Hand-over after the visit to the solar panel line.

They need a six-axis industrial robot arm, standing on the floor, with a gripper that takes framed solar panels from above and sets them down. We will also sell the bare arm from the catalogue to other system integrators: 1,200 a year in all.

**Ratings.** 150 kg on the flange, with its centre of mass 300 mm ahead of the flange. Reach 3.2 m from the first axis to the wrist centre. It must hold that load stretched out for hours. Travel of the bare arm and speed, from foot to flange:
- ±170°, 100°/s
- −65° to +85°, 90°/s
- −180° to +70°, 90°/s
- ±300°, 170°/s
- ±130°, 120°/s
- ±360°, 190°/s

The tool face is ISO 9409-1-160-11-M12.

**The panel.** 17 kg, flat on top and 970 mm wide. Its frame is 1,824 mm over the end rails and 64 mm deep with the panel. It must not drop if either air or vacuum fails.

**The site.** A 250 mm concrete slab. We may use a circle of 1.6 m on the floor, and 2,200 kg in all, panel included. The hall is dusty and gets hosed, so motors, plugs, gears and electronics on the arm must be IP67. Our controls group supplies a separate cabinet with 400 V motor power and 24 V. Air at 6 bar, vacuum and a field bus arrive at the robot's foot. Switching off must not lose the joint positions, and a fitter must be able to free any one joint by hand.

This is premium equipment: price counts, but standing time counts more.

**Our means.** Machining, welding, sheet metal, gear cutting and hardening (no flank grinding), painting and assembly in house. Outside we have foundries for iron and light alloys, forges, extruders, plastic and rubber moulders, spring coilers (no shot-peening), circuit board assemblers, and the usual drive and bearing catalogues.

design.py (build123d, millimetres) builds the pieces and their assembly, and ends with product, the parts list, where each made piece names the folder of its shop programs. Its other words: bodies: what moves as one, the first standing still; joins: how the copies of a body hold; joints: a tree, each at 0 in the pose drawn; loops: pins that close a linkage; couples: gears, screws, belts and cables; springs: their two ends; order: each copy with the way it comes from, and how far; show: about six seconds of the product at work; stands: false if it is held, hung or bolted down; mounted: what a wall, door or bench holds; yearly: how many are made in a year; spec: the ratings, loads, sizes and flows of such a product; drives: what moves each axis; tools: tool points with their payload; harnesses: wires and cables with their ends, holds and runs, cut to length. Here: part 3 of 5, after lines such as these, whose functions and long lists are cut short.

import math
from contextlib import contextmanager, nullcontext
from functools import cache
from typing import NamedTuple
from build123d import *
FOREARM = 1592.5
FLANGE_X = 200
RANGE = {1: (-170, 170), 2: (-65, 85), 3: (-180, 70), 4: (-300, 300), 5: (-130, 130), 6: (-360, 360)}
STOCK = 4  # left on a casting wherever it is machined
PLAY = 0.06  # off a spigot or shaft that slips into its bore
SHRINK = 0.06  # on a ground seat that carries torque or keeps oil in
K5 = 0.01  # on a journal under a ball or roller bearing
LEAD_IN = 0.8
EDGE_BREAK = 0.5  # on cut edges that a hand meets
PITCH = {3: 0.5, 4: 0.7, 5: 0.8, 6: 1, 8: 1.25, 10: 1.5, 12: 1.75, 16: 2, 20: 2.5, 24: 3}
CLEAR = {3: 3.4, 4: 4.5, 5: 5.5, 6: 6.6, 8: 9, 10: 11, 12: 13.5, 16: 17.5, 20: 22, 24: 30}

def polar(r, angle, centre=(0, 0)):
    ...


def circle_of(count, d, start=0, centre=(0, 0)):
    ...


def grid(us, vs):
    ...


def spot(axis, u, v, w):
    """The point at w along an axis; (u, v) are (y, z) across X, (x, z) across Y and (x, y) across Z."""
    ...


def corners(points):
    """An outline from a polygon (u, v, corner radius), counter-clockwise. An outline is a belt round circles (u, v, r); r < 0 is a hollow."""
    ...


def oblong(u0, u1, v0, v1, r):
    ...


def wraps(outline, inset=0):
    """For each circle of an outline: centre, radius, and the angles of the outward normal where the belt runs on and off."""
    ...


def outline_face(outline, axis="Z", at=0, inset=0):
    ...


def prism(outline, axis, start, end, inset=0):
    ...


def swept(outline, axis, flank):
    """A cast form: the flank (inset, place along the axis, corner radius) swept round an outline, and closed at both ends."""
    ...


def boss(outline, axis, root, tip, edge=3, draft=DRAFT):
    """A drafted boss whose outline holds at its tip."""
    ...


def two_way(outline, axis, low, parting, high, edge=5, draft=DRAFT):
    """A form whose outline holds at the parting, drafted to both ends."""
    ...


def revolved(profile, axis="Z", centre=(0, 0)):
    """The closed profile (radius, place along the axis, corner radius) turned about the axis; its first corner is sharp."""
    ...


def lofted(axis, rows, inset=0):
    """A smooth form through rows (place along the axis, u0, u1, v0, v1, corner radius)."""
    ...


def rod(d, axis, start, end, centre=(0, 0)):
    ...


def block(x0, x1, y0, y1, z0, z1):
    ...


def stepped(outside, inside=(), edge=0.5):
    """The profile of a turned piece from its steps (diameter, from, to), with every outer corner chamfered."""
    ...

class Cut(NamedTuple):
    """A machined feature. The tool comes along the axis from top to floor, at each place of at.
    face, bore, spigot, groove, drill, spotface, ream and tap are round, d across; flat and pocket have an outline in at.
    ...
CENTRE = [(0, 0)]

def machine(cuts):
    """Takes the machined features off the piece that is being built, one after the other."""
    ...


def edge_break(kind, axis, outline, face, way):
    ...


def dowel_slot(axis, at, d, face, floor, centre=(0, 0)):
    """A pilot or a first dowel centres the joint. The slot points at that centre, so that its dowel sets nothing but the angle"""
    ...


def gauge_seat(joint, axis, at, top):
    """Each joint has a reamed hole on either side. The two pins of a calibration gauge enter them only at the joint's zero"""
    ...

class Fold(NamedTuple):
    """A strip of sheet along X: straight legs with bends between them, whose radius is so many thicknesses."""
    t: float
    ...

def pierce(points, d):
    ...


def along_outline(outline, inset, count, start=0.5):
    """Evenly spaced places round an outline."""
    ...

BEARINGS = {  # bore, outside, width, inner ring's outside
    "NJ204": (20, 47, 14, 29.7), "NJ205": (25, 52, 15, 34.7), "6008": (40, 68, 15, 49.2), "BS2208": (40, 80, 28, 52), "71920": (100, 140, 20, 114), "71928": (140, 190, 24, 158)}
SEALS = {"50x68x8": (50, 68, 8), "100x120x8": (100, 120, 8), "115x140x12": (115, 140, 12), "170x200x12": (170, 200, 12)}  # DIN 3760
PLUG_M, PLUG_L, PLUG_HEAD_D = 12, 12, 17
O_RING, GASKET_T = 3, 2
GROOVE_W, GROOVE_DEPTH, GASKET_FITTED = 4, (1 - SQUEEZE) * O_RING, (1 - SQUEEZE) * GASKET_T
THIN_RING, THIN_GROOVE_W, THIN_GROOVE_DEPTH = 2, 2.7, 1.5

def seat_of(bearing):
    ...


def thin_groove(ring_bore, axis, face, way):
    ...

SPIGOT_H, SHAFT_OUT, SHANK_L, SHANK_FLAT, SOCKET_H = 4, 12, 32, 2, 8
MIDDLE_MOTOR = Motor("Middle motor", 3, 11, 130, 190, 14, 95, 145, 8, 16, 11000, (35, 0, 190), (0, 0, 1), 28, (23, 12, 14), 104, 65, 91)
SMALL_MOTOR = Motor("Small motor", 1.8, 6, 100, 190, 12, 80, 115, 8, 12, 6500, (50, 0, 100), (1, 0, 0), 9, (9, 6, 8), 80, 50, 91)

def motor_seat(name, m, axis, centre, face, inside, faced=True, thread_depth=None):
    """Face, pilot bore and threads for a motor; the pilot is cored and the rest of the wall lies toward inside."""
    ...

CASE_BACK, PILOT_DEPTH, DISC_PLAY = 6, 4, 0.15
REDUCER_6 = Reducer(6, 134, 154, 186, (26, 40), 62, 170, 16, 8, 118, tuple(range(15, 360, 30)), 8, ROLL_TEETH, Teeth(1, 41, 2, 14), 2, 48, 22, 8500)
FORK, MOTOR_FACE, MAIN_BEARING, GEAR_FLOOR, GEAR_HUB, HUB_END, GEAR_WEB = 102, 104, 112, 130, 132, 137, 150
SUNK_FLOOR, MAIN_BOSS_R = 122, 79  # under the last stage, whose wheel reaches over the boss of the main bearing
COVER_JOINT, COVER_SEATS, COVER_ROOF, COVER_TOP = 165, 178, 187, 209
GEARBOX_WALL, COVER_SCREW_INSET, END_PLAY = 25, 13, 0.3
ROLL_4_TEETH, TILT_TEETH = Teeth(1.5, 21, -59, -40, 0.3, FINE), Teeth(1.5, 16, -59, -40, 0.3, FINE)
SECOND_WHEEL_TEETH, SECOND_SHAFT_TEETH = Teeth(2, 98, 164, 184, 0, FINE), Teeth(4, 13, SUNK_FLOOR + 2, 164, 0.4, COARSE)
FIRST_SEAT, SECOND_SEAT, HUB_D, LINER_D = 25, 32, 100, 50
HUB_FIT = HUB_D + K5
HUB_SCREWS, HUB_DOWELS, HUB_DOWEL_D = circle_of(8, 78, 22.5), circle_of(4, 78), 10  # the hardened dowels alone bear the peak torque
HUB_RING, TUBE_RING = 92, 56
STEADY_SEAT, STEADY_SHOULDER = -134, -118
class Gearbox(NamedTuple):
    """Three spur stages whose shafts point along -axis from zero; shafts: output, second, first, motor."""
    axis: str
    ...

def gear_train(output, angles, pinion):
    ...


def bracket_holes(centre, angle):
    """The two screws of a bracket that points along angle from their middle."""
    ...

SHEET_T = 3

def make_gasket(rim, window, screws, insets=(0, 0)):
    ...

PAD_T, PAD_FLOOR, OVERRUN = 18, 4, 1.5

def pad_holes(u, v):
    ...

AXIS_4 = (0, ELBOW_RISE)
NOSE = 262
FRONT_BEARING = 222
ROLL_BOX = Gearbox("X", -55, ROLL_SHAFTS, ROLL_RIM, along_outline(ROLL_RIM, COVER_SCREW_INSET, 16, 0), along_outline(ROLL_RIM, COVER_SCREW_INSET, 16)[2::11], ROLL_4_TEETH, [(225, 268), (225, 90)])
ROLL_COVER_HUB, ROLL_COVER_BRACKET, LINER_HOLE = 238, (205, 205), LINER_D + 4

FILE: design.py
def roll_cover_casting():
    # The bosses of the two oil ports are level with the hub. The cover is bolted down on these three while its inside is machined
    box, top = ROLL_BOX, ROLL_COVER_HUB + 2
    with BuildPart() as part:
        add(box.cover_casting(box.cover_room()))
        add(boss([(*AXIS_4, 58)], "X", box.w(COVER_TOP - 8), box.w(top), 10, 0.15))
        add([boss([(*centre, 18)], "X", box.w(COVER_ROOF + 6), box.w(top), 2, 0.1) for centre in box.plugs])
        add(swept([(*AXIS_4, 24)], "X", [(2, box.w(COVER_ROOF - 1)), (0, box.w(top + 1))]), mode=Mode.SUBTRACT)
    return part.part


ROLL_COVER_CUTS = {
    "hub face": ROLL_BOX.cut("face", [AXIS_4], 120, ROLL_COVER_HUB + STOCK + 3, ROLL_COVER_HUB),
    "boss faces": ROLL_BOX.cut("face", ROLL_BOX.plugs, 40, ROLL_COVER_HUB + STOCK + 3, ROLL_COVER_HUB),
    "liner hole": ROLL_BOX.cut("bore", [AXIS_4], LINER_HOLE, ROLL_COVER_HUB, COVER_ROOF - 1, 44),
    "bracket threads": ROLL_BOX.cut("tap", bracket_holes(ROLL_COVER_BRACKET, 180), 6, COVER_TOP, COVER_TOP - 12),
    **ROLL_BOX.cover_cuts(ROLL_COVER_HUB),
}
ROLL_COVER_BORE = {"seal seat": ROLL_BOX.cut("bore", [AXIS_4], 68, COVER_ROOF, COVER_ROOF + 8, LINER_HOLE, LEAD_IN)}


def make_roll_cover():
    with BuildPart() as part:
        add(roll_cover_casting())
        machine({**ROLL_COVER_CUTS, **ROLL_COVER_BORE})
    return part.part


ARM_LINER = stepped([(LINER_D + SHRINK, HUB_END, GEAR_WEB), (LINER_D + 6, GEAR_WEB, GEAR_WEB + 4), (LINER_D, GEAR_WEB + 4, ROLL_COVER_HUB + 3)], [(43, HUB_END, ROLL_COVER_HUB + 3)], 1)


def make_arm_liner():
    with BuildPart() as part:
        add(revolved(ARM_LINER))
    return part.part


# ---------------------------------------------------------------- Arm tube and extender: along X from over axis 3
TUBE_REAR, TUBE_FRONT, EXTENDER_FRONT = ROLL_BOX.w(HUB_END), 660, 1110
TUBE_R, TUBE_COLLAR_R, TUBE_FLANGE_R, TUBE_FLANGE_T, TUBE_PILOT = 90, 108, 118, 28, 170
TUBE_SCREWS, TUBE_DOWEL = circle_of(12, 212, 15), [(0, 106)]  # a straight bit of 12 passes along the tube and the extender to each screw
HATCH, HATCH_FACE, HATCH_RIM = [(400, 0, 44), (480, 0, 44)], 93, 20
HATCH_SCREWS = [polar(33, way + angle, end) for end, way in zip(HATCH, (180, 0)) for angle in (-30, 30)]
FRONT_JOURNAL, NOSE_TRACK = BEARINGS["71928"][0] + K5, SEALS["170x200x12"][0]
# Both journals and both seal tracks are plunge-ground in one holding, which leaves no spiral under the lips. The flange's rim is turned, as a true grip.
TUBE_GROUND, TUBE_RIM_STOCK = (HUB_FIT, FRONT_JOURNAL, NOSE_TRACK), 2
TUBE_RIM = {"flange rim": Cut("spigot", "X", CENTRE, 2 * TUBE_FLANGE_R, TUBE_FRONT, TUBE_FRONT - TUBE_FLANGE_T, 250)}
# The turned rear end: radius and x, from the end inward
TUBE_REAR_TURNED = [(HUB_D / 2 - 1, TUBE_REAR), (HUB_FIT / 2, TUBE_REAR + 1), (HUB_FIT / 2, -156), (52, -154), (52, 180), (69, FRONT_BEARING - 6), (FRONT_JOURNAL / 2, FRONT_BEARING - 3),
                    (FRONT_JOURNAL / 2, FRONT_BEARING + 24), (78, FRONT_BEARING + 24), (78, NOSE - 14), (NOSE_TRACK / 2 - 1, NOSE - 14), (NOSE_TRACK / 2, NOSE - 13), (NOSE_TRACK / 2, NOSE + 3),
                    (TUBE_COLLAR_R - EDGE_BREAK, NOSE + 3), (112, NOSE + 7 + EDGE_BREAK)]


def flange_edge(face, way):
    return edge_break("rim", "X", [(0, 0, TUBE_FLANGE_R)], face, way)


def flange_run_out(face, way):
    """The turning tool leaves a flange's face at 45 degrees, which breaks its edge."""
    return [(TUBE_FLANGE_R - EDGE_BREAK, face), (TUBE_FLANGE_R + 3, face + way * (3 + EDGE_BREAK))]


def flange_cuts(front):
    return {"flange back": Cut("spigot", "X", CENTRE, 2 * 94, front - TUBE_FLANGE_T - STOCK - 4, front - TUBE_FLANGE_T, 250),
            "pilot end": Cut("face", "X", CENTRE, 250, front + 2 * STOCK + 4, front + PILOT_DEPTH),
            "pilot": Cut("spigot", "X", CENTRE, TUBE_PILOT - PLAY, front + PILOT_DEPTH, front, 250, LEAD_IN),
            "back edge": flange_edge(front - TUBE_FLANGE_T, 1), "front edge": flange_edge(front, -1)}


def flange_back(front):
    return [(94, front - TUBE_FLANGE_T - 2 * STOCK), (94, front - TUBE_FLANGE_T), *flange_run_out(front - TUBE_FLANGE_T, 1)]


def flange_front(front):
    r, end = (TUBE_PILOT - PLAY) / 2, front + PILOT_DEPTH
    return [(r - LEAD_IN, end), (r, end - LEAD_IN), (r, front), *flange_run_out(front, -1)]


def flange_holes(front):
    return {"flange holes": Cut("drill", "X", TUBE_SCREWS, CLEAR[12], front, front - TUBE_FLANGE_T - 1), "flange dowel": Cut("ream", "X", TUBE_DOWEL, 8, front, front - 10)}


def socket_cuts(rear):
    return {"rear face": Cut("face", "X", CENTRE, 242, rear - STOCK - 3, rear), "rear pilot": Cut("bore", "X", CENTRE, TUBE_PILOT, rear, rear + PILOT_DEPTH + 1, 0, LEAD_IN),
            "rear dowel slot": dowel_slot("X", *TUBE_DOWEL, 8, rear, rear + 11)}


def socket_holes(rear):
    return {"rear threads": Cut("tap", "X", TUBE_SCREWS, 12, rear, rear + 25)}


def cast_flange(front, rim=TUBE_FLANGE_R):
    back = front - TUBE_FLANGE_T - STOCK
    return [(TUBE_R, back - 1.5, 3), (rim, back + 1.5), (rim, front + STOCK), (60, front + 10.5), (0, front + 10.5)]


@cache
def arm_tube_skin():
    with BuildPart() as part:
        add(revolved([(0, TUBE_REAR - 8), (56, TUBE_REAR - 2.5), (56, 176), (74, 212), (75, 240), (89, 243), (89, NOSE - 2), (TUBE_COLLAR_R, NOSE + 0.5), (TUBE_COLLAR_R, NOSE + 24, 8), (TUBE_R + 4, NOSE + 50, 60),
                      (TUBE_R, 380, 200), *cast_flange(TUBE_FRONT, TUBE_FLANGE_R + TUBE_RIM_STOCK)], "X"))
        add(two_way(HATCH, "Y", -HATCH_FACE - STOCK, 0, HATCH_FACE + STOCK, 2, 0.005))
        add(two_way([(560, 0, 17), (585, 0, 17)], "Y", -HATCH_FACE - 1, 0, HATCH_FACE + 1, 3, 0.005))
    return part.part


def arm_tube_room():
    # The cable way through the hollow shaft of axis 4
    return revolved([(0, TUBE_REAR - 62), (24, TUBE_REAR - 60), (24, -150, 20), (38, -120, 20), (38, 178, 30), (58, 222, 20), (58, 246, 20), (78, 285, 30), (77, 600, 20), (70, 630, 20), (70, TUBE_FRONT + 70), (0, TUBE_FRONT + 73)], "X") \
        + prism(HATCH, "Y", -120, 120, HATCH_RIM)


ARM_TUBE_HOLES = {
    **flange_holes(TUBE_FRONT),
    "gear threads": Cut("tap", "X", HUB_SCREWS, 10, TUBE_REAR, TUBE_REAR + 20),
    "gear dowels": Cut("ream", "X", HUB_DOWELS, HUB_DOWEL_D, TUBE_REAR, TUBE_REAR + 17),
    **gauge_seat(4, "Z", (NOSE + 12, 0), 109),
}
ARM_TUBE_CUTS = {f"{name} {hand}": Cut(kind, "Y", at, d, side * top, side * floor) for hand, side in (("right", -1), ("left", 1)) for name, kind, at, d, top, floor in (
    ("hatch face", "pocket", [(x, z, r + 2) for x, z, r in HATCH], 20, HATCH_FACE + STOCK, HATCH_FACE), ("hatch threads", "tap", HATCH_SCREWS, 6, HATCH_FACE, HATCH_FACE - 11),
    ("mounting thread", "tap", [(572, 0)], 8, HATCH_FACE + 1, HATCH_FACE - 9))}


def make_arm_tube():
    with BuildPart() as part:
        add(arm_tube_skin())
        add(arm_tube_room(), mode=Mode.SUBTRACT)
        add(revolved([(0, TUBE_REAR), *TUBE_REAR_TURNED, (112, TUBE_REAR - 10), (0, TUBE_REAR - 10)], "X"), mode=Mode.SUBTRACT)
        machine({**flange_cuts(TUBE_FRONT), **TUBE_RIM, **ARM_TUBE_CUTS, **ARM_TUBE_HOLES})
    return part.part


def hatch_flat():
    with BuildSketch() as flat:
        add(outline_face(HATCH, inset=1))
        pierce(HATCH_SCREWS, CLEAR[6])
    return flat.sketch


def make_hatch():
    with BuildPart() as part:
        extrude(hatch_flat(), SHEET_T)
    return part.part


def make_hatch_gasket():
    return make_gasket(HATCH, HATCH, HATCH_SCREWS, (1, HATCH_RIM))


EXTENDER_PAD, EXTENDER_CLAMP = 104, 800


@cache
def extender_skin():
    with BuildPart() as part:
        add(revolved([(0, TUBE_FRONT - 6.5), (70, TUBE_FRONT - 6.5), (TUBE_FLANGE_R, TUBE_FRONT - 1.5), (TUBE_FLANGE_R, TUBE_FRONT + 42, 8), (99, TUBE_FRONT + 50, 10), (98, 880, 500), (TUBE_R, 990, 300),
                      *cast_flange(EXTENDER_FRONT)], "X"))
        add(boss(oblong(EXTENDER_CLAMP - 20, EXTENDER_CLAMP + 20, -46, 46, 8), "Y", 70, EXTENDER_PAD))
    return part.part


def extender_room():
    # The cable way
    return revolved([(0, TUBE_FRONT - 73), (76, TUBE_FRONT - 70), (76, TUBE_FRONT + 30, 20), (87, TUBE_FRONT + 70, 20), (86, 880, 500), (78, 990, 300), (78, 1060, 20), (72, 1085, 20),
                     (72, EXTENDER_FRONT + 70), (0, EXTENDER_FRONT + 73)], "X")


CLAMP_SCREWS = (-36, 36)
EXTENDER_HOLES = {**socket_holes(TUBE_FRONT), **flange_holes(EXTENDER_FRONT),
                  "clamp threads": Cut("tap", "Y", grid((EXTENDER_CLAMP,), CLAMP_SCREWS), 6, EXTENDER_PAD, EXTENDER_PAD - 12)}


def make_arm_extender():
    with BuildPart() as part:
        add(extender_skin())
        add(extender_room(), mode=Mode.SUBTRACT)
        machine({**socket_cuts(TUBE_FRONT), "rear edge": flange_edge(TUBE_FRONT, 1), **flange_cuts(EXTENDER_FRONT), **EXTENDER_HOLES})
    return part.part


CONDUIT_D, CLAMP_HEIGHT, CLAMP_FOOT = 40, 42, 10


def make_conduit_clamp():
    """A hinged conduit holder; the conduit runs along X."""
    with BuildPart() as part:
        with BuildSketch():
            RectangleRounded(30, 88, 6)
            pierce(grid((0,), CLAMP_SCREWS), CLEAR[6])
        extrude(amount=CLAMP_FOOT)
        with BuildSketch(Plane.YZ):
            with Locations((0, CLAMP_HEIGHT / 2)):
                Rectangle(36, CLAMP_HEIGHT)
            with Locations((0, CLAMP_HEIGHT)):
                Circle(CONDUIT_D / 2 + 5)
                Circle(CONDUIT_D / 2, mode=Mode.SUBTRACT)
        extrude(amount=15, both=True)
    return part.part


# ---------------------------------------------------------------- Wrist: its centre at the origin
WRIST_REAR, FORK_ROOT = EXTENDER_FRONT - FOREARM, -226
TILT_SHAFTS = gear_train((0, 0), (180, 180, 180), TILT_TEETH)
TILT_RIM = [(0, 0, 142), (-135, 0, 138), (-338, 0, 92), (-135, 0, 138)]


def on_tilt_rim(front=(), sides=(), rear=()):
    """Places on both halves of the gear cover's screw line: by their angle round each end, and by x along the sides."""
    (head, r0, _, a0), (middle, r1, _, a1), (tail, r2, _, _), _ = wraps(TILT_RIM, COVER_SCREW_INSET)
    flanks = [(x, min((r1 - (x - middle[0]) * math.cos(a)) / math.sin(a) for a in map(math.radians, (a0, a1)))) for x in sides]
    return [(x, side * z) for side in (1, -1) for x, z in (*[polar(r0, a, head) for a in front], *flanks, *[polar(r2, a, tail) for a in rear])]


TILT_BOX = Gearbox("Y", 0, TILT_SHAFTS, TILT_RIM, on_tilt_rim(range(11, 78, 22), (-20, -70, -120, -200, -255, -310), range(115, 168, 26)), on_tilt_rim(sides=[-160]), TILT_TEETH, [(-80, 58), (-80, -58)])
LEFT_CHEEK = [(0, 0, 110), (-342, 0, 106), (-400, 0, 62), (-342, 0, 106)]
LEFT_JOINT, LEFT_FLOOR, LEFT_WALL = 150, 116, 17
LEFT_SCREWS = along_outline(LEFT_CHEEK, 9, 10)
WRIST_BRACKET = (FORK_ROOT - 8, 0)  # its threads go into the wall of the fork's root
INLET, INLET_D, INLET_WALL, GLAND_BORE = (48, 0), 40, WRIST_REAR + 20, 18  # a split gland shuts the cable room and anchors the twist of axis 4
STOP_RIB, WRIST_DAMPER = 9, (-177, -56)  # a rib in the fork's root has a damper on each face, which the lugs of the tilt housing meet


@cache
def wrist_skin():
    box = TILT_BOX
    with BuildPart() as part:
        add(revolved([(0, WRIST_REAR - STOCK), (TUBE_FLANGE_R, WRIST_REAR - STOCK), (TUBE_FLANGE_R, WRIST_REAR + 38, 10), (104, WRIST_REAR + 52, 20), (96, -360), (0, -360)], "X"))
        add(lofted("X", [(-450, -96, 96, -80, 80, 66), (-400, -119, 119, -90, 90, 50), (-330, -124, 124, -98, 98, 36), (FORK_ROOT, -122, 122, -99, 99, 26)]))
        add(swept(box.outline, "Y", [(22, box.w(FORK)), (0, box.w(FORK), 16), (1.5, box.w(COVER_JOINT + STOCK))]))
        add(swept(LEFT_CHEEK, "Y", [(18, FORK), (0, FORK, 14), (1, LEFT_JOINT + STOCK)]))
        add(boss(oblong(FORK + 8, LEFT_JOINT - 8, -12, 12, 5), "X", 100, 120, 3, 0.2))
        add(boss(oblong(-2, 46, -158, -116, 6), "Z", 125, 144, 2, 0.1))
        add(two_way(oblong(FORK_ROOT - 10, WRIST_DAMPER[0] + 22, -FORK - 10, WRIST_DAMPER[1] + 38, 6), "Z", -STOP_RIB, 0, STOP_RIB, 1))
    return part.part


@cache
def wrist_room():
    # The gear chamber in the right cheek, the cable room in the left, and the room of motor 5 between them
    box = TILT_BOX
    with BuildPart() as part:
        add(box.chamber())
        add(swept(LEFT_CHEEK, "Y", [(LEFT_WALL + 8, LEFT_FLOOR), (LEFT_WALL + 1, LEFT_FLOOR, 5), (LEFT_WALL, LEFT_JOINT + STOCK), (LEFT_WALL + 2, 200)]))
        add([boss([(0, 0, MAIN_BOSS_R)], "Y", FORK, GEAR_FLOOR, 2), boss(oblong(-130, -118, -105, 105, 5), "Y", FORK, LEFT_FLOOR + 9, 2)], mode=Mode.SUBTRACT)
        add(swept([(*box.shafts[3], 89), (-268, -60, 25), (-268, 60, 25)], "Y", [(1.5, box.w(MOTOR_FACE - STOCK)), (0, box.w(MOTOR_FACE - STOCK), 1), (0, LEFT_FLOOR + 12)]))
        add(rod(MIDDLE_MOTOR.spigot - 2 * STOCK, "Y", box.w(GEAR_FLOOR + 5), 0, box.shafts[3]))
        add(rod(112, "Y", box.w(GEAR_FLOOR + 5), LEFT_JOINT))
        add(revolved([(0, INLET_WALL), (78, INLET_WALL, 4), (78, -350), (0, -350)], "X"))
        add(two_way(corners([(INLET_WALL + 6, 26, 14), (-400, 26, 14), (-400, 135, 14), (-434, 135, 14), (INLET_WALL + 6, 70, 30)]), "Z", -32, 0, 32, 12))
        add(rod(INLET_D - 2 * STOCK, "X", WRIST_REAR - 60, INLET_WALL + 3, INLET))
    return part.part


WRIST_CUTS = {
    **TILT_BOX.housing_cuts(),
    "cable cover face": Cut("flat", "Y", [(x, z, r + 3) for x, z, r in LEFT_CHEEK], 80, LEFT_JOINT + STOCK + 1, LEFT_JOINT),
    "left bearing seat": Cut("bore", "Y", CENTRE, seat_of("71920"), GEAR_FLOOR, MAIN_BEARING, 110, LEAD_IN),
    "left seal bore": Cut("bore", "Y", CENTRE, 120, MAIN_BEARING, FORK - 3, 110),
    **motor_seat("motor 5", MIDDLE_MOTOR, "Y", TILT_SHAFTS[3], -MOTOR_FACE, -200),
    "cable cover threads": Cut("tap", "Y", LEFT_SCREWS, 6, LEFT_JOINT, LEFT_JOINT - 13),
    "bracket threads": Cut("tap", "Y", bracket_holes(WRIST_BRACKET, 0), 6, LEFT_FLOOR, LEFT_FLOOR - 11),
    **socket_cuts(WRIST_REAR),
    **socket_holes(WRIST_REAR),
    "gland bore": Cut("bore", "X", [INLET], INLET_D, WRIST_REAR + PILOT_DEPTH + 1, INLET_WALL + 1, INLET_D - 2 * STOCK),
}


WRIST_HOLES = {"damper threads": Cut("tap", "Z", pad_holes(*WRIST_DAMPER), 6, STOP_RIB, -STOP_RIB - 2), **gauge_seat(5, "Z", (0, 130), 111)}


def make_wrist_housing():
    with BuildPart() as part:
        add(wrist_skin())
        add(wrist_room(), mode=Mode.SUBTRACT)
        machine({**WRIST_CUTS, **WRIST_HOLES})
    return part.part


def make_wrist_gland():
    """Its collar bears on z = 0."""
    end = WRIST_REAR + PILOT_DEPTH + 1 - INLET_WALL
    with BuildPart() as part:
        add(revolved(stepped([(INLET_D, end, 0), (INLET_D + 6, 0, 3)], [(GLAND_BORE, end, 3)], 1)))
    return part.part


WRIST_CLAMP = TILT_SHAFTS[1][0] - 62


def wrist_cover_room():
    # The roof follows the crown at an even thickness, through which the risers feed the rim. It is relieved over the second wheel
    box = TILT_BOX
    room = box.form([(GEARBOX_WALL, COVER_JOINT - STOCK), (GEARBOX_WALL + 2, 175, 4), (70, COVER_ROOF, 10), (78, COVER_ROOF)])
    return room + boss([(*box.shafts[1], SECOND_WHEEL_TEETH.tip_d / 2 + 6)], "Y", box.w(COVER_JOINT), box.w(COVER_ROOF), 3, 0.1)


def wrist_cover_casting():
    with BuildPart() as part:
        add(TILT_BOX.cover_casting(wrist_cover_room()))
        add([swept([(*centre, r)], "Y", [(-1, -COVER_TOP - 1), (2, -COVER_TOP + 2)]) for centre, r in zip(TILT_SHAFTS, (60, 38, 26))], mode=Mode.SUBTRACT)
    return part.part


WRIST_COVER_CUTS = {
    **TILT_BOX.cover_cuts(),
    "clamp threads": TILT_BOX.cut("tap", grid((WRIST_CLAMP,), CLAMP_SCREWS), 6, COVER_TOP, COVER_ROOF - 2),
    "mounting threads": TILT_BOX.cut("tap", circle_of(2, 64, 0, TILT_SHAFTS[1]), 5, COVER_TOP - 2, COVER_TOP - 12),
    "centre mark": TILT_BOX.cut("spotface", TILT_SHAFTS[1:2], 14, COVER_TOP - 2, COVER_TOP - 2.5),
    "jacking counterbores": TILT_BOX.cut("spotface", on_tilt_rim([66]), 12, COVER_TOP - 10, COVER_SEATS),
    "jacking threads": TILT_BOX.cut("tap", on_tilt_rim([66]), 8, COVER_JOINT, COVER_SEATS + 3),
}


def make_wrist_cover():
    with BuildPart() as part:
        add(wrist_cover_casting())
        machine(WRIST_COVER_CUTS)
    return part.part


def cable_cover_room():
    return swept(LEFT_CHEEK, "Y", [(LEFT_WALL, LEFT_JOINT - STOCK), (LEFT_WALL + 1, 168, 6), (41, 188, 8), (52, 188)])


def cable_cover_casting():
    return swept(LEFT_CHEEK, "Y", [(1, LEFT_JOINT - STOCK), (2, 166, 6), (38, 196, 14), (52, 196)]) - cable_cover_room()


CABLE_COVER_CUTS = {"joint face": Cut("flat", "Y", [(x, z, r + 6) for x, z, r in LEFT_CHEEK], 80, LEFT_JOINT - STOCK - 1, LEFT_JOINT),
                    "screw holes": Cut("drill", "Y", LEFT_SCREWS, CLEAR[6], LEFT_JOINT, LEFT_JOINT + 16), "counterbores": Cut("spotface", "Y", LEFT_SCREWS, 11, 180, LEFT_JOINT + 15)}


def make_cable_cover():
    with BuildPart() as part:
        add(cable_cover_casting())
        machine(CABLE_COVER_CUTS)
    return part.part


def make_cover_gasket():
    return make_gasket(LEFT_CHEEK, LEFT_CHEEK, LEFT_SCREWS, (1, LEFT_WALL))


# ---------------------------------------------------------------- Tilt housing: axis 6 along X
FLANGE_T = 22
ROLL_FACE = FLANGE_X - FLANGE_T  # the output face of reducer 6
TILT_FRONT, TILT_REAR, MOTOR_6_FACE, TILT_SIDE, HUB_START = ROLL_FACE - REDUCER_6.flange[1], -72, 100, 99, 94
TILT_SECTION, CAP_WINDOW = oblong(-82, 82, -82, 82, 36), [(0, 0, 74)]
TILT_SCREWS = grid((-64, 64), (-64, 64))
STAY_SEAT, STAY_T, STAY_SCREWS = 103, 4, [(110, 0), (126, 0)]


def tilt_lug(side):
    """Its back lies flat on a damper, OVERRUN beyond an end of axis 5."""
    angle = math.radians(RANGE[5][1] + OVERRUN)
    ramp = [(x, (STOP_RIB + PAD_T - x * math.sin(angle)) / math.cos(angle)) for x in (TILT_FRONT - 1, 85)]
    outline = corners([(x, side * z, 2) for x, z in ((TILT_FRONT - 1, ramp[1][1]), *ramp)][::side])
    return prism(outline, "Y", WRIST_DAMPER[1] - 12, WRIST_DAMPER[1] + 30)


@cache
def tilt_skin():
    with BuildPart() as part:
        add(swept(TILT_SECTION, "X", [(0, TILT_REAR - STOCK), (1, 60, 60), (16, 112)]))
        add(revolved([(0, 50), (78, 50), (97, 98, 20), (97, TILT_FRONT + STOCK), (0, TILT_FRONT + STOCK)], "X"))
        add(two_way([(0, 0, 68)], "Y", -TILT_SIDE, 0, TILT_SIDE, 4))
        add(boss(oblong(101, 135, -16, 16, 6), "Z", 88, STAY_SEAT, 2))
        add([tilt_lug(side) for side in (-1, 1)])
    return part.part

def tilt_room():
    # The rooms of motor 6 and reducer 6
    return revolved([(0, TILT_REAR - 25), (74, TILT_REAR - 25), (74, MOTOR_6_FACE - STOCK, 3), (36, MOTOR_6_FACE - STOCK), (36, 118), (73, 118), (73, TILT_FRONT + 20), (0, TILT_FRONT + 20)], "X")


TILT_CUTS = {
    "reducer face": Cut("face", "X", CENTRE, 198, TILT_FRONT + STOCK + 1, TILT_FRONT, 146),
    "reducer pilot": Cut("bore", "X", CENTRE, REDUCER_6.case_d, TILT_FRONT, 115, 72, LEAD_IN),
    "reducer threads": Cut("tap", "X", REDUCER_6.case_holes(), 8, TILT_FRONT, TILT_FRONT - 19),
    "dowel slot": REDUCER_6.dowel_slot("X", REDUCER_6.case_dowel(), TILT_FRONT, -1),
    "cover face": Cut("face", "X", CENTRE, 206, TILT_REAR - STOCK - 1, TILT_REAR, 140),
    "cover threads": Cut("tap", "X", TILT_SCREWS, 6, TILT_REAR, TILT_REAR + 13),
    **motor_seat("motor 6", SMALL_MOTOR, "X", (0, 0), MOTOR_6_FACE, 200),
    **{f"{name} {hand}": Cut(kind, "Y", at, d, side * top, side * floor, 0, lead) for hand, side in (("right", -1), ("left", 1)) for name, kind, at, d, top, floor, lead in (
        ("hub pilot", "bore", CENTRE, HUB_D + PLAY, TILT_SIDE, HUB_START, LEAD_IN), ("hub threads", "tap", HUB_SCREWS, 10, HUB_START, HUB_START - 15, 0))},
    "ring groove right": thin_groove(HUB_RING, "Y", -HUB_START, 1),
    "ring groove left": thin_groove(HUB_RING, "Y", HUB_START, -1),
    "hub dowels": Cut("ream", "Y", HUB_DOWELS, HUB_DOWEL_D, -HUB_START, -HUB_START + 14),
    "cable hole": Cut("spotface", "Y", CENTRE, 50, HUB_START, 60),
}
TILT_HOLES = {"stay threads": Cut("tap", "Z", STAY_SCREWS, 6, STAY_SEAT, STAY_SEAT - 11), **gauge_seat(5, "Z", (0, 40), 83), **gauge_seat(6, "Z", (TILT_FRONT - 12, 0), -98)}


def make_tilt_housing():
    with BuildPart() as part:
        add(tilt_skin())
        add(tilt_room(), mode=Mode.SUBTRACT)
        machine({**TILT_CUTS, **TILT_HOLES})
    return part.part


MOTOR_CAP_END, MOTOR_CAP_SEATS = -134, TILT_REAR - 40


def motor_cap_room():
    return boss(oblong(-72, 72, -72, 72, 62), "X", TILT_REAR + STOCK, MOTOR_CAP_END + 6, 10)


def motor_cap_casting():
    return swept(TILT_SECTION, "X", [(0, TILT_REAR + STOCK), (3, MOTOR_CAP_END, 14), (22, MOTOR_CAP_END)]) - motor_cap_room()


MOTOR_CAP_CUTS = {"joint face": Cut("face", "X", CENTRE, 206, TILT_REAR + STOCK + 1, TILT_REAR, 140),
                  "screw holes": Cut("drill", "X", TILT_SCREWS, CLEAR[6], TILT_REAR, MOTOR_CAP_SEATS - 1), "counterbores": Cut("spotface", "X", TILT_SCREWS, 11, MOTOR_CAP_END, MOTOR_CAP_SEATS)}


def make_motor_cap():
    with BuildPart() as part:
        add(motor_cap_casting())
        machine(MOTOR_CAP_CUTS)
    return part.part


def make_cap_gasket():
    return make_gasket(TILT_SECTION, CAP_WINDOW, TILT_SCREWS)


DRIVE_HUB = stepped([(HUB_FIT, HUB_START, HUB_END)], edge=1)
DRIVE_HUB_CUTS = {"screw holes": Cut("drill", "Z", HUB_SCREWS, CLEAR[10], HUB_END, HUB_START - 1), "dowel holes": Cut("ream", "Z", HUB_DOWELS, HUB_DOWEL_D, HUB_END, HUB_START - 1)}
CABLE_HUB_END, CABLE_HUB_SEATS = 140, 130
CABLE_HUB = stepped([(HUB_FIT, HUB_START, GEAR_HUB), (112, GEAR_HUB, CABLE_HUB_END)], [(54, HUB_START, CABLE_HUB_END)], 1)
CABLE_HUB_CUTS = {"screw holes": Cut("drill", "Z", HUB_SCREWS, CLEAR[10], CABLE_HUB_END, HUB_START - 1), "counterbores": Cut("spotface", "Z", HUB_SCREWS, 17, CABLE_HUB_END, CABLE_HUB_SEATS)}


def make_drive_hub():
    with BuildPart() as part:
        add(revolved(DRIVE_HUB))
        machine(DRIVE_HUB_CUTS)
    return part.part


def make_cable_hub():
    with BuildPart() as part:
        add(revolved(CABLE_HUB))
        machine(CABLE_HUB_CUTS)
    return part.part


# Tool flange to ISO 9409-1-160-11-M12: its face on z = 0, the robot above it
TOOL_D, TOOL_CIRCLE, TOOL_PILOT, TOOL_RECESS = 200, 160, 100, 8
TOOL_DOWEL, *TOOL_THREADS = circle_of(12, TOOL_CIRCLE)
TOOL_FLANGE = [(0, TOOL_RECESS), (TOOL_PILOT / 2, TOOL_RECESS), (TOOL_PILOT / 2, 1), (TOOL_PILOT / 2 + 1, 0), (TOOL_D / 2 - 1, 0), (TOOL_D / 2, 1), (TOOL_D / 2, FLANGE_T - 2),
               (TOOL_D / 2 - 6, FLANGE_T + PILOT_DEPTH), (REDUCER_6.carrier_d / 2 + 1, FLANGE_T + PILOT_DEPTH), (REDUCER_6.carrier_d / 2, FLANGE_T + PILOT_DEPTH - 1),
               (REDUCER_6.carrier_d / 2, FLANGE_T), (0, FLANGE_T)]
TOOL_FLANGE_CUTS = {
    "counterbores": Cut("spotface", "Z", REDUCER_6.out_holes(), 14, 0, 10),
    "screw holes": Cut("drill", "Z", REDUCER_6.out_holes(), CLEAR[8], 10, FLANGE_T + 1),
    "tool threads": Cut("tap", "Z", TOOL_THREADS, 12, 0, 19),
    "dowel hole": Cut("ream", "Z", [TOOL_DOWEL], 12, 0, 13),
    "oil plug thread": Cut("tap", "Z", [(30, 0)], PLUG_M, TOOL_RECESS, FLANGE_T + 4),
    "dowel slot": REDUCER_6.dowel_slot("Z", REDUCER_6.out_dowel(), FLANGE_T, -1),
}
TOOL_FLANGE_HOLES = gauge_seat(6, "X", (0, 10), -TOOL_D / 2 - 1)


def make_tool_flange():
    with BuildPart() as part:
        add(revolved(TOOL_FLANGE))
        machine({**TOOL_FLANGE_CUTS, **TOOL_FLANGE_HOLES})
    return part.part


# ---------------------------------------------------------------- Gripper: the flange's face on z = 0
SPACER_H, ADAPTER_T, PROFILE = 82, 12, 45
BEAM_TOP = -SPACER_H - ADAPTER_T
BEAM_Z, BEAM_BOTTOM = BEAM_TOP - PROFILE / 2, BEAM_TOP - PROFILE
GRIPPER_X, GRIPPER_Y = 470, 890
LONG_BEAMS, LONG_BEAM_L = (-305, -105, 105, 305), 2 * (GRIPPER_Y - PROFILE)
BEAM_HOLES = (-690, -230, -130, 130, 230, 690)
CUPS = grid((LONG_BEAMS[0], LONG_BEAMS[3]), (-690, -230, 230, 690))
ADAPTER_SCREWS = grid(LONG_BEAMS[1:3], (-230, -130, 130, 230))
# The swivel stays on the flange by its own sunk screws. Its underside centres the adapter on a spigot, clocks it by a dowel, and has threads for it
SWIVEL_SCREWS, SWIVEL_SEATS, SWIVEL_SPIGOT = TOOL_THREADS[1::2], -64, 6
GRIPPER_SCREWS, GRIPPER_THREAD, GRIPPER_DOWEL, GRIPPER_DOWEL_D = TOOL_THREADS[::2], 26, TOOL_DOWEL, 10
PANEL_TOP, PANEL_T = -165, 2
SIDE_T = 5  # the plates on the end beams
STOPS_X, CYLINDERS_X, CORNERS_X, MASTS_X, VALVES_X = (-215, 195), (-350, 350), (-445, 445), (-378, 270), -45
STOP_SCREWS = (-58, 0, 58)  # the middle one is the star knob, which holds a stop while it is set
SIDE_THREADS = [*[x + u for x in STOPS_X for u in STOP_SCREWS], *[x + u for x in (*CYLINDERS_X, *CORNERS_X) for u in (-14, 14)]]
TOP_THREADS = [x + u for x in (*MASTS_X, VALVES_X) for u in (-22, 22)]
SWIVEL_D, SWIVEL_RING, SWIVEL_SOCKET, SWIVEL_PIN = 204, (-60, -16), 112, -26  # lets axis 6 turn under the dress pack
SWIVEL_MIDDLE, SWIVEL_OUTLETS = sum(SWIVEL_RING) / 2, (SWIVEL_RING[0] - SPACER_H) / 2


def make_swivel_hub():
    low, high, tip = SWIVEL_RING[0] - 0.1, SWIVEL_RING[1] + 0.1, -SPACER_H - SWIVEL_SPIGOT
    with BuildPart() as part:
        add(revolved(stepped([(TOOL_PILOT - PLAY / 2, tip, -SPACER_H), (TOOL_D - 4, -SPACER_H, low), (178 - PLAY, low, high), (TOOL_D - 4, high, 0), (TOOL_PILOT - PLAY, 0, 4)], [(84, tip, 4)], 1)))
        add(block(-44, 44, -SWIVEL_SOCKET, -80, -SPACER_H, low))
        add([*dowel_slot("Z", TOOL_DOWEL, 12, 0, -13).solids(), *[rod(CLEAR[12], "Z", -SPACER_H, 0, at) for at in SWIVEL_SCREWS]], mode=Mode.SUBTRACT)
        add([rod(19, "Z", -SPACER_H, SWIVEL_SEATS, at) for at in SWIVEL_SCREWS], mode=Mode.SUBTRACT)
        add([rod(12, "Z", -SPACER_H, GRIPPER_THREAD - SPACER_H, at) for at in GRIPPER_SCREWS], mode=Mode.SUBTRACT)
        add(rod(GRIPPER_DOWEL_D, "Z", -SPACER_H, GRIPPER_DOWEL_D - SPACER_H, GRIPPER_DOWEL), mode=Mode.SUBTRACT)
    return part.part


def make_swivel_ring():
    with BuildPart() as part:
        add([rod(SWIVEL_D, "Z", *SWIVEL_RING), block(-38, 38, -SWIVEL_SOCKET, 0, *SWIVEL_RING), rod(10, "X", 0, STAY_SEAT + STAY_T, (0, SWIVEL_PIN))])
        add(rod(178, "Z", *SWIVEL_RING), mode=Mode.SUBTRACT)
    return part.part


def stay_flat():
    """A fork that keeps the swivel's ring from turning."""
    pin = FLANGE_X - SWIVEL_PIN
    with BuildSketch() as flat:
        add(outline_face(oblong(102, pin + 6, -16, 16, 4)))
        pierce(STAY_SCREWS, CLEAR[6])
        with Locations((pin + 9, 0)):
            SlotOverall(30, 10.3, mode=Mode.SUBTRACT)
    return flat.sketch


def make_swivel_stay():
    with BuildPart() as part:
        extrude(stay_flat(), STAY_T)
    return part.part


ADAPTER_RIM, ADAPTER_WINDOWS = oblong(-127.5, 127.5, -250, 250, 20), [[(x, y, 40) for x in (-30, 30)] for y in (-170, 170)]
ADAPTER_CUTS = {"pilot": Cut("bore", "Z", CENTRE, TOOL_PILOT, ADAPTER_T, -0.5, TOOL_PILOT - 3, LEAD_IN), "dowel slot": dowel_slot("Z", GRIPPER_DOWEL, GRIPPER_DOWEL_D, ADAPTER_T, -0.5),
                **{f"{side} edge {k}": edge_break(kind, "Z", outline, face, way) for side, face, way in (("upper", ADAPTER_T, -1), ("lower", 0, 1))
                   for k, (kind, outline) in enumerate(zip(("rim", "mouth", "mouth"), (ADAPTER_RIM, *ADAPTER_WINDOWS)), 1)}}


def adapter_flat():
    with BuildSketch() as flat:
        add(outline_face(ADAPTER_RIM))
        pierce(CENTRE, ADAPTER_CUTS["pilot"].rough)
        pierce(GRIPPER_SCREWS, CLEAR[12])
        pierce(ADAPTER_SCREWS, CLEAR[8])
        add([outline_face(window) for window in ADAPTER_WINDOWS], mode=Mode.SUBTRACT)
    return flat.sketch


def make_adapter_plate():
    with BuildPart() as part:
        extrude(adapter_flat(), ADAPTER_T)
        machine(ADAPTER_CUTS)
    return part.part


def profile_section():
    """A square profile with a groove in each face: its outline, and its four corner chambers."""
    half = PROFILE / 2
    side = [(half, 1.5 - half), (half, -5), (half - 3, -5), (half - 3, 5), (half, 5), (half, half - 1.5)]
    chamber = [(8, 8), (half - 2.5, 8), (half - 2.5, half - 2.5), (8, half - 2.5)]
    turns = [(1, 0), (0, 1), (-1, 0), (0, -1)]
    return [(c * u - s * v, s * u + c * v) for c, s in turns for u, v in side], [[(c * u - s * v, s * u + c * v) for u, v in chamber] for c, s in turns]


LONG_BEAM_CUTS = {
    "threads": Cut("tap", "Z", grid((0,), BEAM_HOLES), 8, PROFILE / 2 - 3, -PROFILE / 2),
    **{f"end thread {k}": Cut("tap", "Y", CENTRE, 10, side * LONG_BEAM_L / 2, side * (LONG_BEAM_L / 2 - 30)) for k, side in enumerate((-1, 1), 1)},
}
END_BEAM_CUTS = {
    "beam screws": Cut("drill", "Y", grid(LONG_BEAMS, (0,)), CLEAR[10], PROFILE / 2, -PROFILE / 2),
    "side threads": Cut("tap", "Y", grid(SIDE_THREADS, (0,)), 8, PROFILE / 2 - 3, -PROFILE / 2),
    "top threads": Cut("tap", "Z", grid(TOP_THREADS, (0,)), 8, PROFILE / 2 - 3, 6),
}


def make_beam(axis, length, cuts):
    outline, chambers = profile_section()
    wires = [Wire.make_polygon([spot(axis, u, v, -length / 2) for u, v in loop]) for loop in (outline, *chambers)]
    with BuildPart() as part:
        extrude(Face(wires[0], wires[1:]), length, dir=spot(axis, 0, 0, 1))
        machine(cuts)
    return part.part


def make_long_beam():
    return make_beam("Y", LONG_BEAM_L, LONG_BEAM_CUTS)


def make_end_beam():
    return make_beam("X", 2 * GRIPPER_X, END_BEAM_CUTS)


# A side stop is the fixed jaw of the clamps: its foot lies on the panel, and its lip leads the frame in and keeps it from sliding. Slots let it be set 3 up or down.
CARRIED_X, CARRIED_Y, CARRIED_H, WORK_AWAY = 485, 912, 62, 200
STOP_L, STOP_PLATE_L, STOP_TOP, STOP_BRIDGE, STOP_SETTING = 190, 152, 22, -22, 3
STOP_FOOT, STOP_LIP = PANEL_TOP - BEAM_Z, CARRIED_Y - GRIPPER_Y + 0.5
STOP_SECTION = [(STOP_TOP, 0), (STOP_TOP, SIDE_T), (STOP_BRIDGE, SIDE_T), (STOP_BRIDGE, STOP_LIP + SIDE_T), (STOP_FOOT - 9, STOP_LIP + SIDE_T), (STOP_FOOT - 9, STOP_LIP + 2.5), (STOP_FOOT - 5, STOP_LIP),
                (STOP_BRIDGE - SIDE_T, STOP_LIP), (STOP_BRIDGE - SIDE_T, SIDE_T), (STOP_FOOT + SIDE_T, SIDE_T), (STOP_FOOT + SIDE_T, 13), (STOP_FOOT, 13), (STOP_FOOT, 0)]
SIDE_STOP_CUTS = {
    **{f"shoulder {k}": Cut("pocket", "Z", oblong(*sorted((side * STOP_PLATE_L / 2, side * (STOP_L / 2 + 6))), STOP_BRIDGE + 1, STOP_TOP + 6, 5), 8, SIDE_T, -0.5) for k, side in enumerate((-1, 1), 1)},
    **{f"setting slot {k}": Cut("pocket", "Z", [(x, y, CLEAR[8] / 2) for y in (-STOP_SETTING, STOP_SETTING)], 8, SIDE_T, -0.5) for k, x in enumerate(STOP_SCREWS, 1)},
    **{f"window {k}": Cut("pocket", "Z", [(x + u, -37, 5.5) for u in (-14.5, 14.5)], 8, STOP_LIP + SIDE_T, STOP_LIP - 0.5) for k, x in enumerate(STOP_SCREWS, 1)},
}


def make_side_stop():
    with BuildPart() as part:
        with BuildSketch(Plane.YZ):
            Polygon(*STOP_SECTION, align=None)
        extrude(amount=STOP_L / 2, both=True)
        machine(SIDE_STOP_CUTS)
    return part.part


MAST, MAST_W = Fold(6, (29, 156, 60, 14), (90, -90, -90), 1.5), 68  # its last leg is a hood over the sensor


def mast_flat():
    with BuildSketch() as flat:
        add(outline_face(oblong(0, MAST.length, -MAST_W / 2, MAST_W / 2, 5)))
        pierce(grid((12,), (-22, 22)), CLEAR[8])
        pierce(grid((MAST.x(2, 35),), (-22, 22)), CLEAR[6])
        for window in ([(20, -18), (46, 25), (20, 25)], [(30, -25), (88, -25), (59, 22)], [(72, 25), (101, -22), (130, 25)], [(114, -25), (144, -25), (144, 22)]):
            add(outline_face(corners([(MAST.x(1, along), y, 3) for along, y in window])), mode=Mode.SUBTRACT)
    return flat.sketch


def make_sensor_mast():
    with BuildPart() as part:
        add(MAST.folded(mast_flat()))
    return part.part


def corner_flat():
    with BuildSketch() as flat:
        add(outline_face(oblong(-30, 30, -42, 34, 5)))
        pierce(grid((-14, 14), (0,)), CLEAR[8])
        pierce(grid((-18, -6, 6, 18), (26,)), 5)
    return flat.sketch


def make_corner_plate():
    with BuildPart() as part:
        extrude(corner_flat(), SIDE_T)
    return part.part


def make_star_knob():
    with BuildPart() as part:
        with BuildSketch(Plane.XY.offset(10)):
            Circle(18)
            pierce(circle_of(6, 44), 14)
        extrude(amount=12)
        add([rod(16, "Z", 0, 10), rod(8, "Z", -22, 0)])
    return part.part


CUP_H, CUP_PORT = BEAM_BOTTOM - PANEL_TOP, (16, -9)


def make_suction_cup():
    with BuildPart() as part:
        add(revolved([(0, 18), (4, 18), (4, 0), (CUP_PORT[0], 0), (CUP_PORT[0], -16), (40, 2 - CUP_H), (40, -CUP_H), (35, -CUP_H), (12, -20), (0, -20)]))
    return part.part


def make_sensor():
    with BuildPart() as part:
        with BuildSketch():
            RectangleRounded(46, 76, 5)
        extrude(amount=-42)
        add([rod(6, "Z", -12, 0, (0, y)) for y in (-22, 22)], mode=Mode.SUBTRACT)
    return part.part


VALVE_BLOCK = (130, 60, 57)


def make_valve_block():
    length, width, height = VALVE_BLOCK
    with BuildPart() as part:
        with BuildSketch():
            RectangleRounded(length, width, 4)
            pierce(grid((-22, 22), (0,)), CLEAR[8])
        extrude(amount=height)
        with Locations(*[(x, 0, height) for x in (-48, -36, -6, 6, 36, 48)]):
            Box(2, width, 40, mode=Mode.SUBTRACT)
    return part.part


CLAMP_AXIS, CLAMP_BORE, CLAMP_ROD, CLAMP_END, CLAMP_PISTON = (0, 54), 32, 16, -118, (-60, -45)
# A groove inside leads the rod straight for 10 and then turns it in the next 10. The finger meets the work halfway along the straight stroke
CLAMP_STRAIGHT, CLAMP_HELIX, CLAMP_SWING = 10, 10, 90
CLAMP_NEWTONS = 280  # 6 bar give 362 N on the piston, of which the return spring takes about 45, and seals and cam a tenth
CLAMP_RESERVE, CLAMP_NECK, CLAMP_HEAD = CLAMP_STRAIGHT / 2, 10, CLAMP_PISTON[1] - 6
CLAMP_STROKE = CLAMP_STRAIGHT + CLAMP_HELIX - CLAMP_RESERVE


def make_clamp_cylinder():
    """Its mounting block bears on z = 0, and the barrel hangs along -Y."""
    with BuildPart() as part:
        add(prism(oblong(-24, 24, -20, 20, 3), "Z", 0, 35))
        add(prism(oblong(-22, 22, 32, 76, 7), "Y", CLAMP_END, -12))
        add([block(x - 2, x + 2, CLAMP_END, -12, 73, 76) for x in (-9, 9)], mode=Mode.SUBTRACT)
        add([rod(CLAMP_ROD, "Y", CLAMP_END, CLAMP_PISTON[0], CLAMP_AXIS), rod(CLAMP_BORE, "Y", CLAMP_PISTON[0] - CLAMP_STROKE, CLAMP_PISTON[1] + CLAMP_RESERVE, CLAMP_AXIS)], mode=Mode.SUBTRACT)
        add([rod(CLEAR[8], "Z", 0, 35, (x, 0)) for x in (-14, 14)], mode=Mode.SUBTRACT)
    return part.part


def make_clamp_piston():
    with BuildPart() as part:
        add(rod(CLAMP_BORE - PLAY, "Y", *CLAMP_PISTON, CLAMP_AXIS))
        add([rod(CLAMP_NECK, "Y", *CLAMP_PISTON, CLAMP_AXIS), rod(CLAMP_ROD, "Y", CLAMP_HEAD, CLAMP_PISTON[1], CLAMP_AXIS)], mode=Mode.SUBTRACT)
    return part.part


def make_clamp_finger():
    """The rod, which turns in the piston, and its finger, shut under the carried frame."""
    under, over = CLAMP_END - 26, CLAMP_END - 6
    with BuildPart() as part:
        add([rod(d - PLAY, "Y", *span, CLAMP_AXIS) for d, *span in ((CLAMP_ROD, over, CLAMP_PISTON[0] - PLAY), (CLAMP_NECK, over, CLAMP_HEAD), (CLAMP_ROD, CLAMP_HEAD, CLAMP_PISTON[1] - 1))])
        add([block(-10, 10, under, over, 5, 66), block(-10, 10, over, PANEL_TOP - PANEL_T - CARRIED_H - BEAM_Z, 5, 22)])
    return part.part


RAIL_RIVETS = (16, 390, 448)


def make_solar_panel():
    """The work: a panel glued on its stainless frame."""
    rail = corners([(-CARRIED_X, -CARRIED_H, 8), (CARRIED_X, -CARRIED_H, 8), (560, -14, 16), (535, 14, 16), (CARRIED_X + 5, 0, 20), (-CARRIED_X - 5, 0, 20), (-535, 14, 16), (-560, -14, 16)])
    with BuildPart() as part:
        add(block(-CARRIED_X, CARRIED_X, 4 - CARRIED_Y, CARRIED_Y - 4, 0, PANEL_T))
        for side in (-1, 1):
            add(prism(rail, "Y", side * (CARRIED_Y - 2), side * CARRIED_Y))
            add([block(-CARRIED_X + 10, CARRIED_X - 10, *sorted((side * (CARRIED_Y - 25), side * CARRIED_Y)), z, z + 2) for z in (-CARRIED_H, -2)])
            add([rod(8, "Y", side * CARRIED_Y, side * (CARRIED_Y + 1.5), (way * x, -20)) for x in RAIL_RIVETS for way in (-1, 1)])
        for x in (-445, 445):
            with BuildSketch(Plane.XZ):
                with Locations((x, 0)):
                    Polygon((-38, 0), (-22, -55), (22, -55), (38, 0), align=None)
                    Polygon((-36.5, -1), (-21.2, -54), (21.2, -54), (36.5, -1), align=None, mode=Mode.SUBTRACT)
            extrude(amount=CARRIED_Y - 1, both=True)
        add([rod(14, "Y", -CARRIED_Y, CARRIED_Y, (x, -10)) for x in (-530, 530)], mode=Mode.SUBTRACT)
    return part.part


# ---------------------------------------------------------------- Putting it together
PLACES, BODIES, JOINS, JOINTS, COUPLES, ORDER, BOUGHT = {}, {}, [], [], [], [], {}
BENCHES = [ORDER]
X, Y, Z = Vector(1, 0, 0), Vector(0, 1, 0), Vector(0, 0, 1)
WHITE, DARK, BLACK, STEEL, ALLOY = "#dcdcd8 paint", "#4b4e52 paint", "#1c1c1e paint", "steel", "aluminium"
PAINTED_OVER = ("M10x25", "M10x35", "M10x40", "M12x40", "M12x45", "M12x50", "M16x50", "M16x60", "M16x70", "M16x80")


def facing(axis, centre, w, way=1, turn=0):
    """A place at w along an axis, with its Z along the axis or against it, and its X at an angle across it."""
    return Location(Plane(spot(axis, *centre, w), spot(axis, *polar(1, turn), 0), spot(axis, 0, 0, way)))


def numbers(vector):
    return [round(v, 6) + 0 for v in vector]


class Link(NamedTuple):
    """A body, and a frame on it in which places and ways are given."""
    body: str
    frame: Location

    def at(self, place, body=None):
        return Link(body or self.body, self.frame * place)

    def point(self, *p):
        return numbers((self.frame * Pos(*p)).position)

    def way(self, v):
        return numbers((self.frame * Pos(v)).position - self.frame.position)

    def fit(self, piece, place=Location(), pressed=None):
        PLACES.setdefault(piece, []).append(self.frame * place)
        copy = f"{piece}-{len(PLACES[piece])}"
        BODIES.setdefault(self.body, []).append(copy)
        if pressed:
            JOINS.append([copy, pressed, "press"])
        return copy

    def step(self, copies, come):
        way_in = {} if come is None else {"path": list(map(self.way, come))} if isinstance(come, list) else {"from": self.way(come.normalized()), "travel": round(come.length)}
        BENCHES[-1].append({"put": copies, **way_in})

    def put(self, piece, place=Location(), come=None, pressed=None):
        """Fits a piece at one place or several, as one step; come: from where and how far, or its moves outward."""
        copies = [self.fit(piece, p, pressed) for p in (place if isinstance(place, list) else [place])]
        self.step(copies, come)
        return copies[0]

    def drive_in(self, piece, length, axis, points, seat, side, pressed=None, then=()):
        out = spot(axis, 0, 0, side * (length + 2))
        return self.put(piece, [facing(axis, p, seat, side) for p in points], [out, *then] if then else out, pressed)

    def screws(self, size, length, axis, points, seat, side=1, then=()):
        # All are class 12.9, and all but the earth screws go in with thread locker, which also seals those that pass an oil room; the catalogue name says neither
        name = f"M{size}x{length}"
        return self.drive_in(buy("Screw " + name, "ISO4762 " + name, WHITE if name in PAINTED_OVER else "zinc steel"), length, axis, points, seat, side, then=then)

    def dowels(self, d, length, axis, points, start, side, pressed):
        return self.drive_in(buy(f"Dowel {d}x{length}", f"ISO2338 {d}x{length}", STEEL), length, axis, points, start, side, pressed)

    def hard_dowels(self, cut, length, pressed):
        name = buy(f"Dowel {cut.d}x{length}", f"hardened dowel pin ISO 8734 {cut.d}x{length}", STEEL, "bearing steel 100Cr6")
        return self.drive_in(name, length, cut.axis, cut.at, cut.floor, -cut.way, pressed)

    def plugs(self, cut):
        return self.drive_in("Oil plug", PLUG_L, cut.axis, cut.at, cut.top, -cut.way)

    @contextmanager
    def group(self, name, come):
        """What is built aside on a bench, and then fitted as one."""
        BENCHES.append([])
        yield
        ORDER.append({"group": name, "steps": BENCHES.pop()})
        self.step(["@" + name], come)

    def hinge(self, on, axis=Z, name=None, **more):
        JOINTS.append({"name": name or self.body, "type": "hinge", "on": on.body, "moves": self.body, "at": self.point(0, 0, 0), "axis": self.way(axis), **more})


def buy(piece, name, finish, material=None, **more):
    BOUGHT[piece] = {"bought": name, "finish": finish, **({"material": material} if material else {}), **more}
    return piece


def thread(d, start, end, male=False, pitch=None):
    return {"male": male, "d": d, "pitch": pitch or PITCH[d], "from": numbers(start), "to": numbers(end)}


def meshing(tooth, teeth, way, mate):
    """The angle of a tooth of the mate, which lies in the direction way from a gear that has a tooth at the angle tooth."""
    return way + 180 + (180 - (tooth - way) * teeth.count) / mate.count


def bearing_ring(name, ring):
    kind = {"NJ": "cylindrical roller bearing", "60": "deep groove ball bearing", "BS": "sealed spherical roller bearing", "71": "sealed angular contact ball bearing"}[name[:2]]
    return buy(f"Bearing {name} {ring}", f"{kind} {name}", STEEL, "bearing steel 100Cr6")


def fit_bearing(name, housing, shaft, place, side, outer_in=None, inner_on=None, travel=40):
    seat = housing.at(place)
    rings = [seat.fit(bearing_ring(name, "outer"), pressed=outer_in), seat.at(Location(), shaft.body).fit(bearing_ring(name, "inner"), pressed=inner_on)]
    seat.step(rings, Z * side * travel)


def fit_seal(name, housing, place, side, seat):
    housing.at(place).put(buy(f"Lip seal {name}", f"radial shaft seal DIN 3760 {name}", "black rubber", "rubber FKM"), come=Z * side * 35, pressed=seat)


def fit_o_ring(link, bore, round_at=None):
    """Lays it into the groove of a face, or stretches it into one that goes round."""
    ring = buy(f"O-ring {bore}", f"ORING {bore}x{O_RING}", "black rubber", "rubber NBR")
    if round_at:
        BENCHES[-1].append({"put": [link.fit(ring, Pos(0, 0, round_at))], "in_place": "opened"})
    else:
        link.put(ring, Pos(0, 0, GROOVE_DEPTH / 2), Z * -10)


def fit_thin_ring(link, bore, groove):
    """Grease keeps it in its groove until the joint is closed."""
    ring = buy(f"O-ring {bore}", f"ORING {bore}x{THIN_RING}", "black rubber", "rubber NBR")
    link.drive_in(ring, 20, groove.axis, groove.at, (groove.top + groove.floor) / 2, -groove.way)


def fit_motor(axis, m, link, pinion, tooth, length, travel):
    """The motor stands on the link's frame; tooth: a frame whose X points along a tooth of its pinion."""
    bought = f"AC servo motor 400 V {m.kilowatts} kW {m.torque} Nm, to 4200 rpm, with 24 V brake and resolver"
    rotor = Link(f"rotor {axis}", Location(Plane(link.frame.position, Plane(tooth).x_dir, Plane(link.frame).z_dir)))
    with link.group(f"motor {axis}", Z * travel):
        unit = [on.fit(buy(f"{m.name} {part}", bought, finish, material, grams=round(share * m.grams)))
                for part, on, share, finish, material in (("housing", link, 0.26, WHITE, "aluminium A356"), ("stator", link, 0.4, "copper", "electrical steel M270-35A"),
                                                          ("rotor", rotor, 0.22, STEEL, "steel C45"), ("brake", link, 0.1, STEEL, "steel C45"), ("resolver", link, 0.02, STEEL, "steel C45"))]
        link.step(unit, None)
        copy = rotor.put(pinion, come=Z * -SHANK_L, pressed=unit[2])
        if axis == 1:
            fit_bearing("6008", link, rotor, Pos(0, 0, STEADY_SHOULDER - BEARINGS["6008"][2]), -1, "Turning frame-1", copy, 60)
        fit_o_ring(link, m.spigot + 6)
    link.screws(m.screw, length, "Z", m.holes(), m.flange_t)
    rotor.hinge(link, -Z)
    MOTORS[axis] = link, m, unit
    return copy


def fit_reducer(r, case, carrier, travel):
    """Both links have their frame on the output face. Gives what the pinion drives (copy, body, ratio), and the frame of a tooth of the pinion."""
    def part(name, share, finish=STEEL, material="bearing steel 100Cr6", **more):
        return buy(f"Reducer {r.axis} {name}", f"cycloidal reducer, flange {r.flange_d}, ratio {r.ratio:.0f}", finish, material, grams=round(share * r.grams), **more)

    across = Plane(carrier.frame.inverse() * case.frame).x_dir
    turn = r.pins * math.degrees(math.atan2(across.Y, across.X))
    start, middle, end = r.discs
    unit = [case.fit(part("case", 0.23, WHITE, "ductile iron")),
            carrier.fit(part("carrier", 0.27 if r.centre_gear else 0.36, WHITE, "ductile iron", threads=[thread(r.out_screw, (*hole, 0), (*hole, r.thread_depth)) for hole in r.out_holes()])),
            case.fit(part("seal", 0.004, "black rubber", "rubber FKM"), Pos(0, 0, CASE_BACK)),
            *[case.fit(part("main bearing", 0.028), Pos(0, 0, z)) for z in (start - r.bearing_w, end)]]
    joint = next(j for j in JOINTS if j["name"] == f"axis {r.axis}")
    sense = round(Vector(joint["axis"]).dot(Vector(carrier.way(Z)))) * (1 if joint["moves"] == case.body else -1)
    cranks = [carrier.at(Pos(*centre) * Rot(0, 0, turn), f"crank {r.axis}{letter}") for letter, centre in zip("abc", circle_of(r.cranks, 2 * r.crank_r))]
    for crank in cranks:
        unit.append(crank.fit(part("crank", 0.06 / r.cranks)))
        crank.hinge(carrier)
    shafts, discs = unit[-r.cranks:], [f"disc {r.axis}{letter}" for letter in "ab"]
    for body, angle, z in zip(discs, (0, 180), (start, middle)):
        unit.append(carrier.at(Pos(*polar(r.throw, turn + angle), z) * Rot(0, 0, angle), body).fit(part("disc", 0.145)))
        cranks[0].at(Pos(*polar(r.throw, angle), z), body).hinge(cranks[0])
    for follows, drive, ratio, between in [(discs[0], joint["name"], -sense * r.pins, [unit[-2], unit[joint["moves"] == carrier.body]]),
                                           *[(crank.body, discs[0], -1, [shaft, unit[-2]]) for crank, shaft in zip(cranks, shafts)], (discs[1], cranks[0].body, -1, [unit[-1], shafts[0]])]:
        COUPLES.append({"follows": follows, "drive": drive, "ratio": ratio, "between": between, "unit": True})
    tooth = meshing(turn, r.gear, 180, r.sun)
    driven = shafts[0], cranks[0].body, r.ratio / r.pins
    if r.centre_gear:
        wheel, centre = r.centre_gear[0], carrier.at(Rot(0, 0, tooth), f"centre gear {r.axis}")
        unit.append(centre.fit(part("centre gear", 0.09)))
        centre.hinge(carrier)
        COUPLES.append({"follows": centre.body, "drive": cranks[0].body, "ratio": -r.gear.count / r.sun.count, "between": [unit[-1], shafts[0]]})
        driven, tooth = (unit[-1], centre.body, -wheel.count / r.pinion.count), meshing(tooth, wheel, 0, r.pinion)
    with case.group(f"reducer {r.axis}", Z * -travel):
        case.step(unit, None)
        case.dowels(r.dowel, 2 * r.dowel, "Z", r.case_dowel(), r.flange[1] - r.dowel_sunk, 1, unit[0])
        fit_o_ring(case, *r.case_ring)
        carrier.dowels(r.dowel, 2 * r.dowel, "Z", r.out_dowel(), r.dowel_sunk, -1, unit[1])
    if r.face_ring:  # outputs 1 and 6 have no room for one, and get a bead of flange sealant, which isn't drawn
        fit_o_ring(carrier, r.face_ring)
    case.screws(r.case_screw, {30: 50, 24: 40, 14: 30}[r.flange[1] - r.flange[0]], "Z", r.case_holes(), r.flange[0], -1)
    return driven, carrier.frame * Rot(0, 0, tooth)


def drive_reducer(r, fitted, m, link, pinion, length, travel):
    (gear, body, ratio), tooth = fitted
    copy = fit_motor(r.axis, m, link, pinion, tooth, length, travel)
    COUPLES.append({"follows": f"rotor {r.axis}", "drive": body, "ratio": ratio, "between": [copy, gear]})
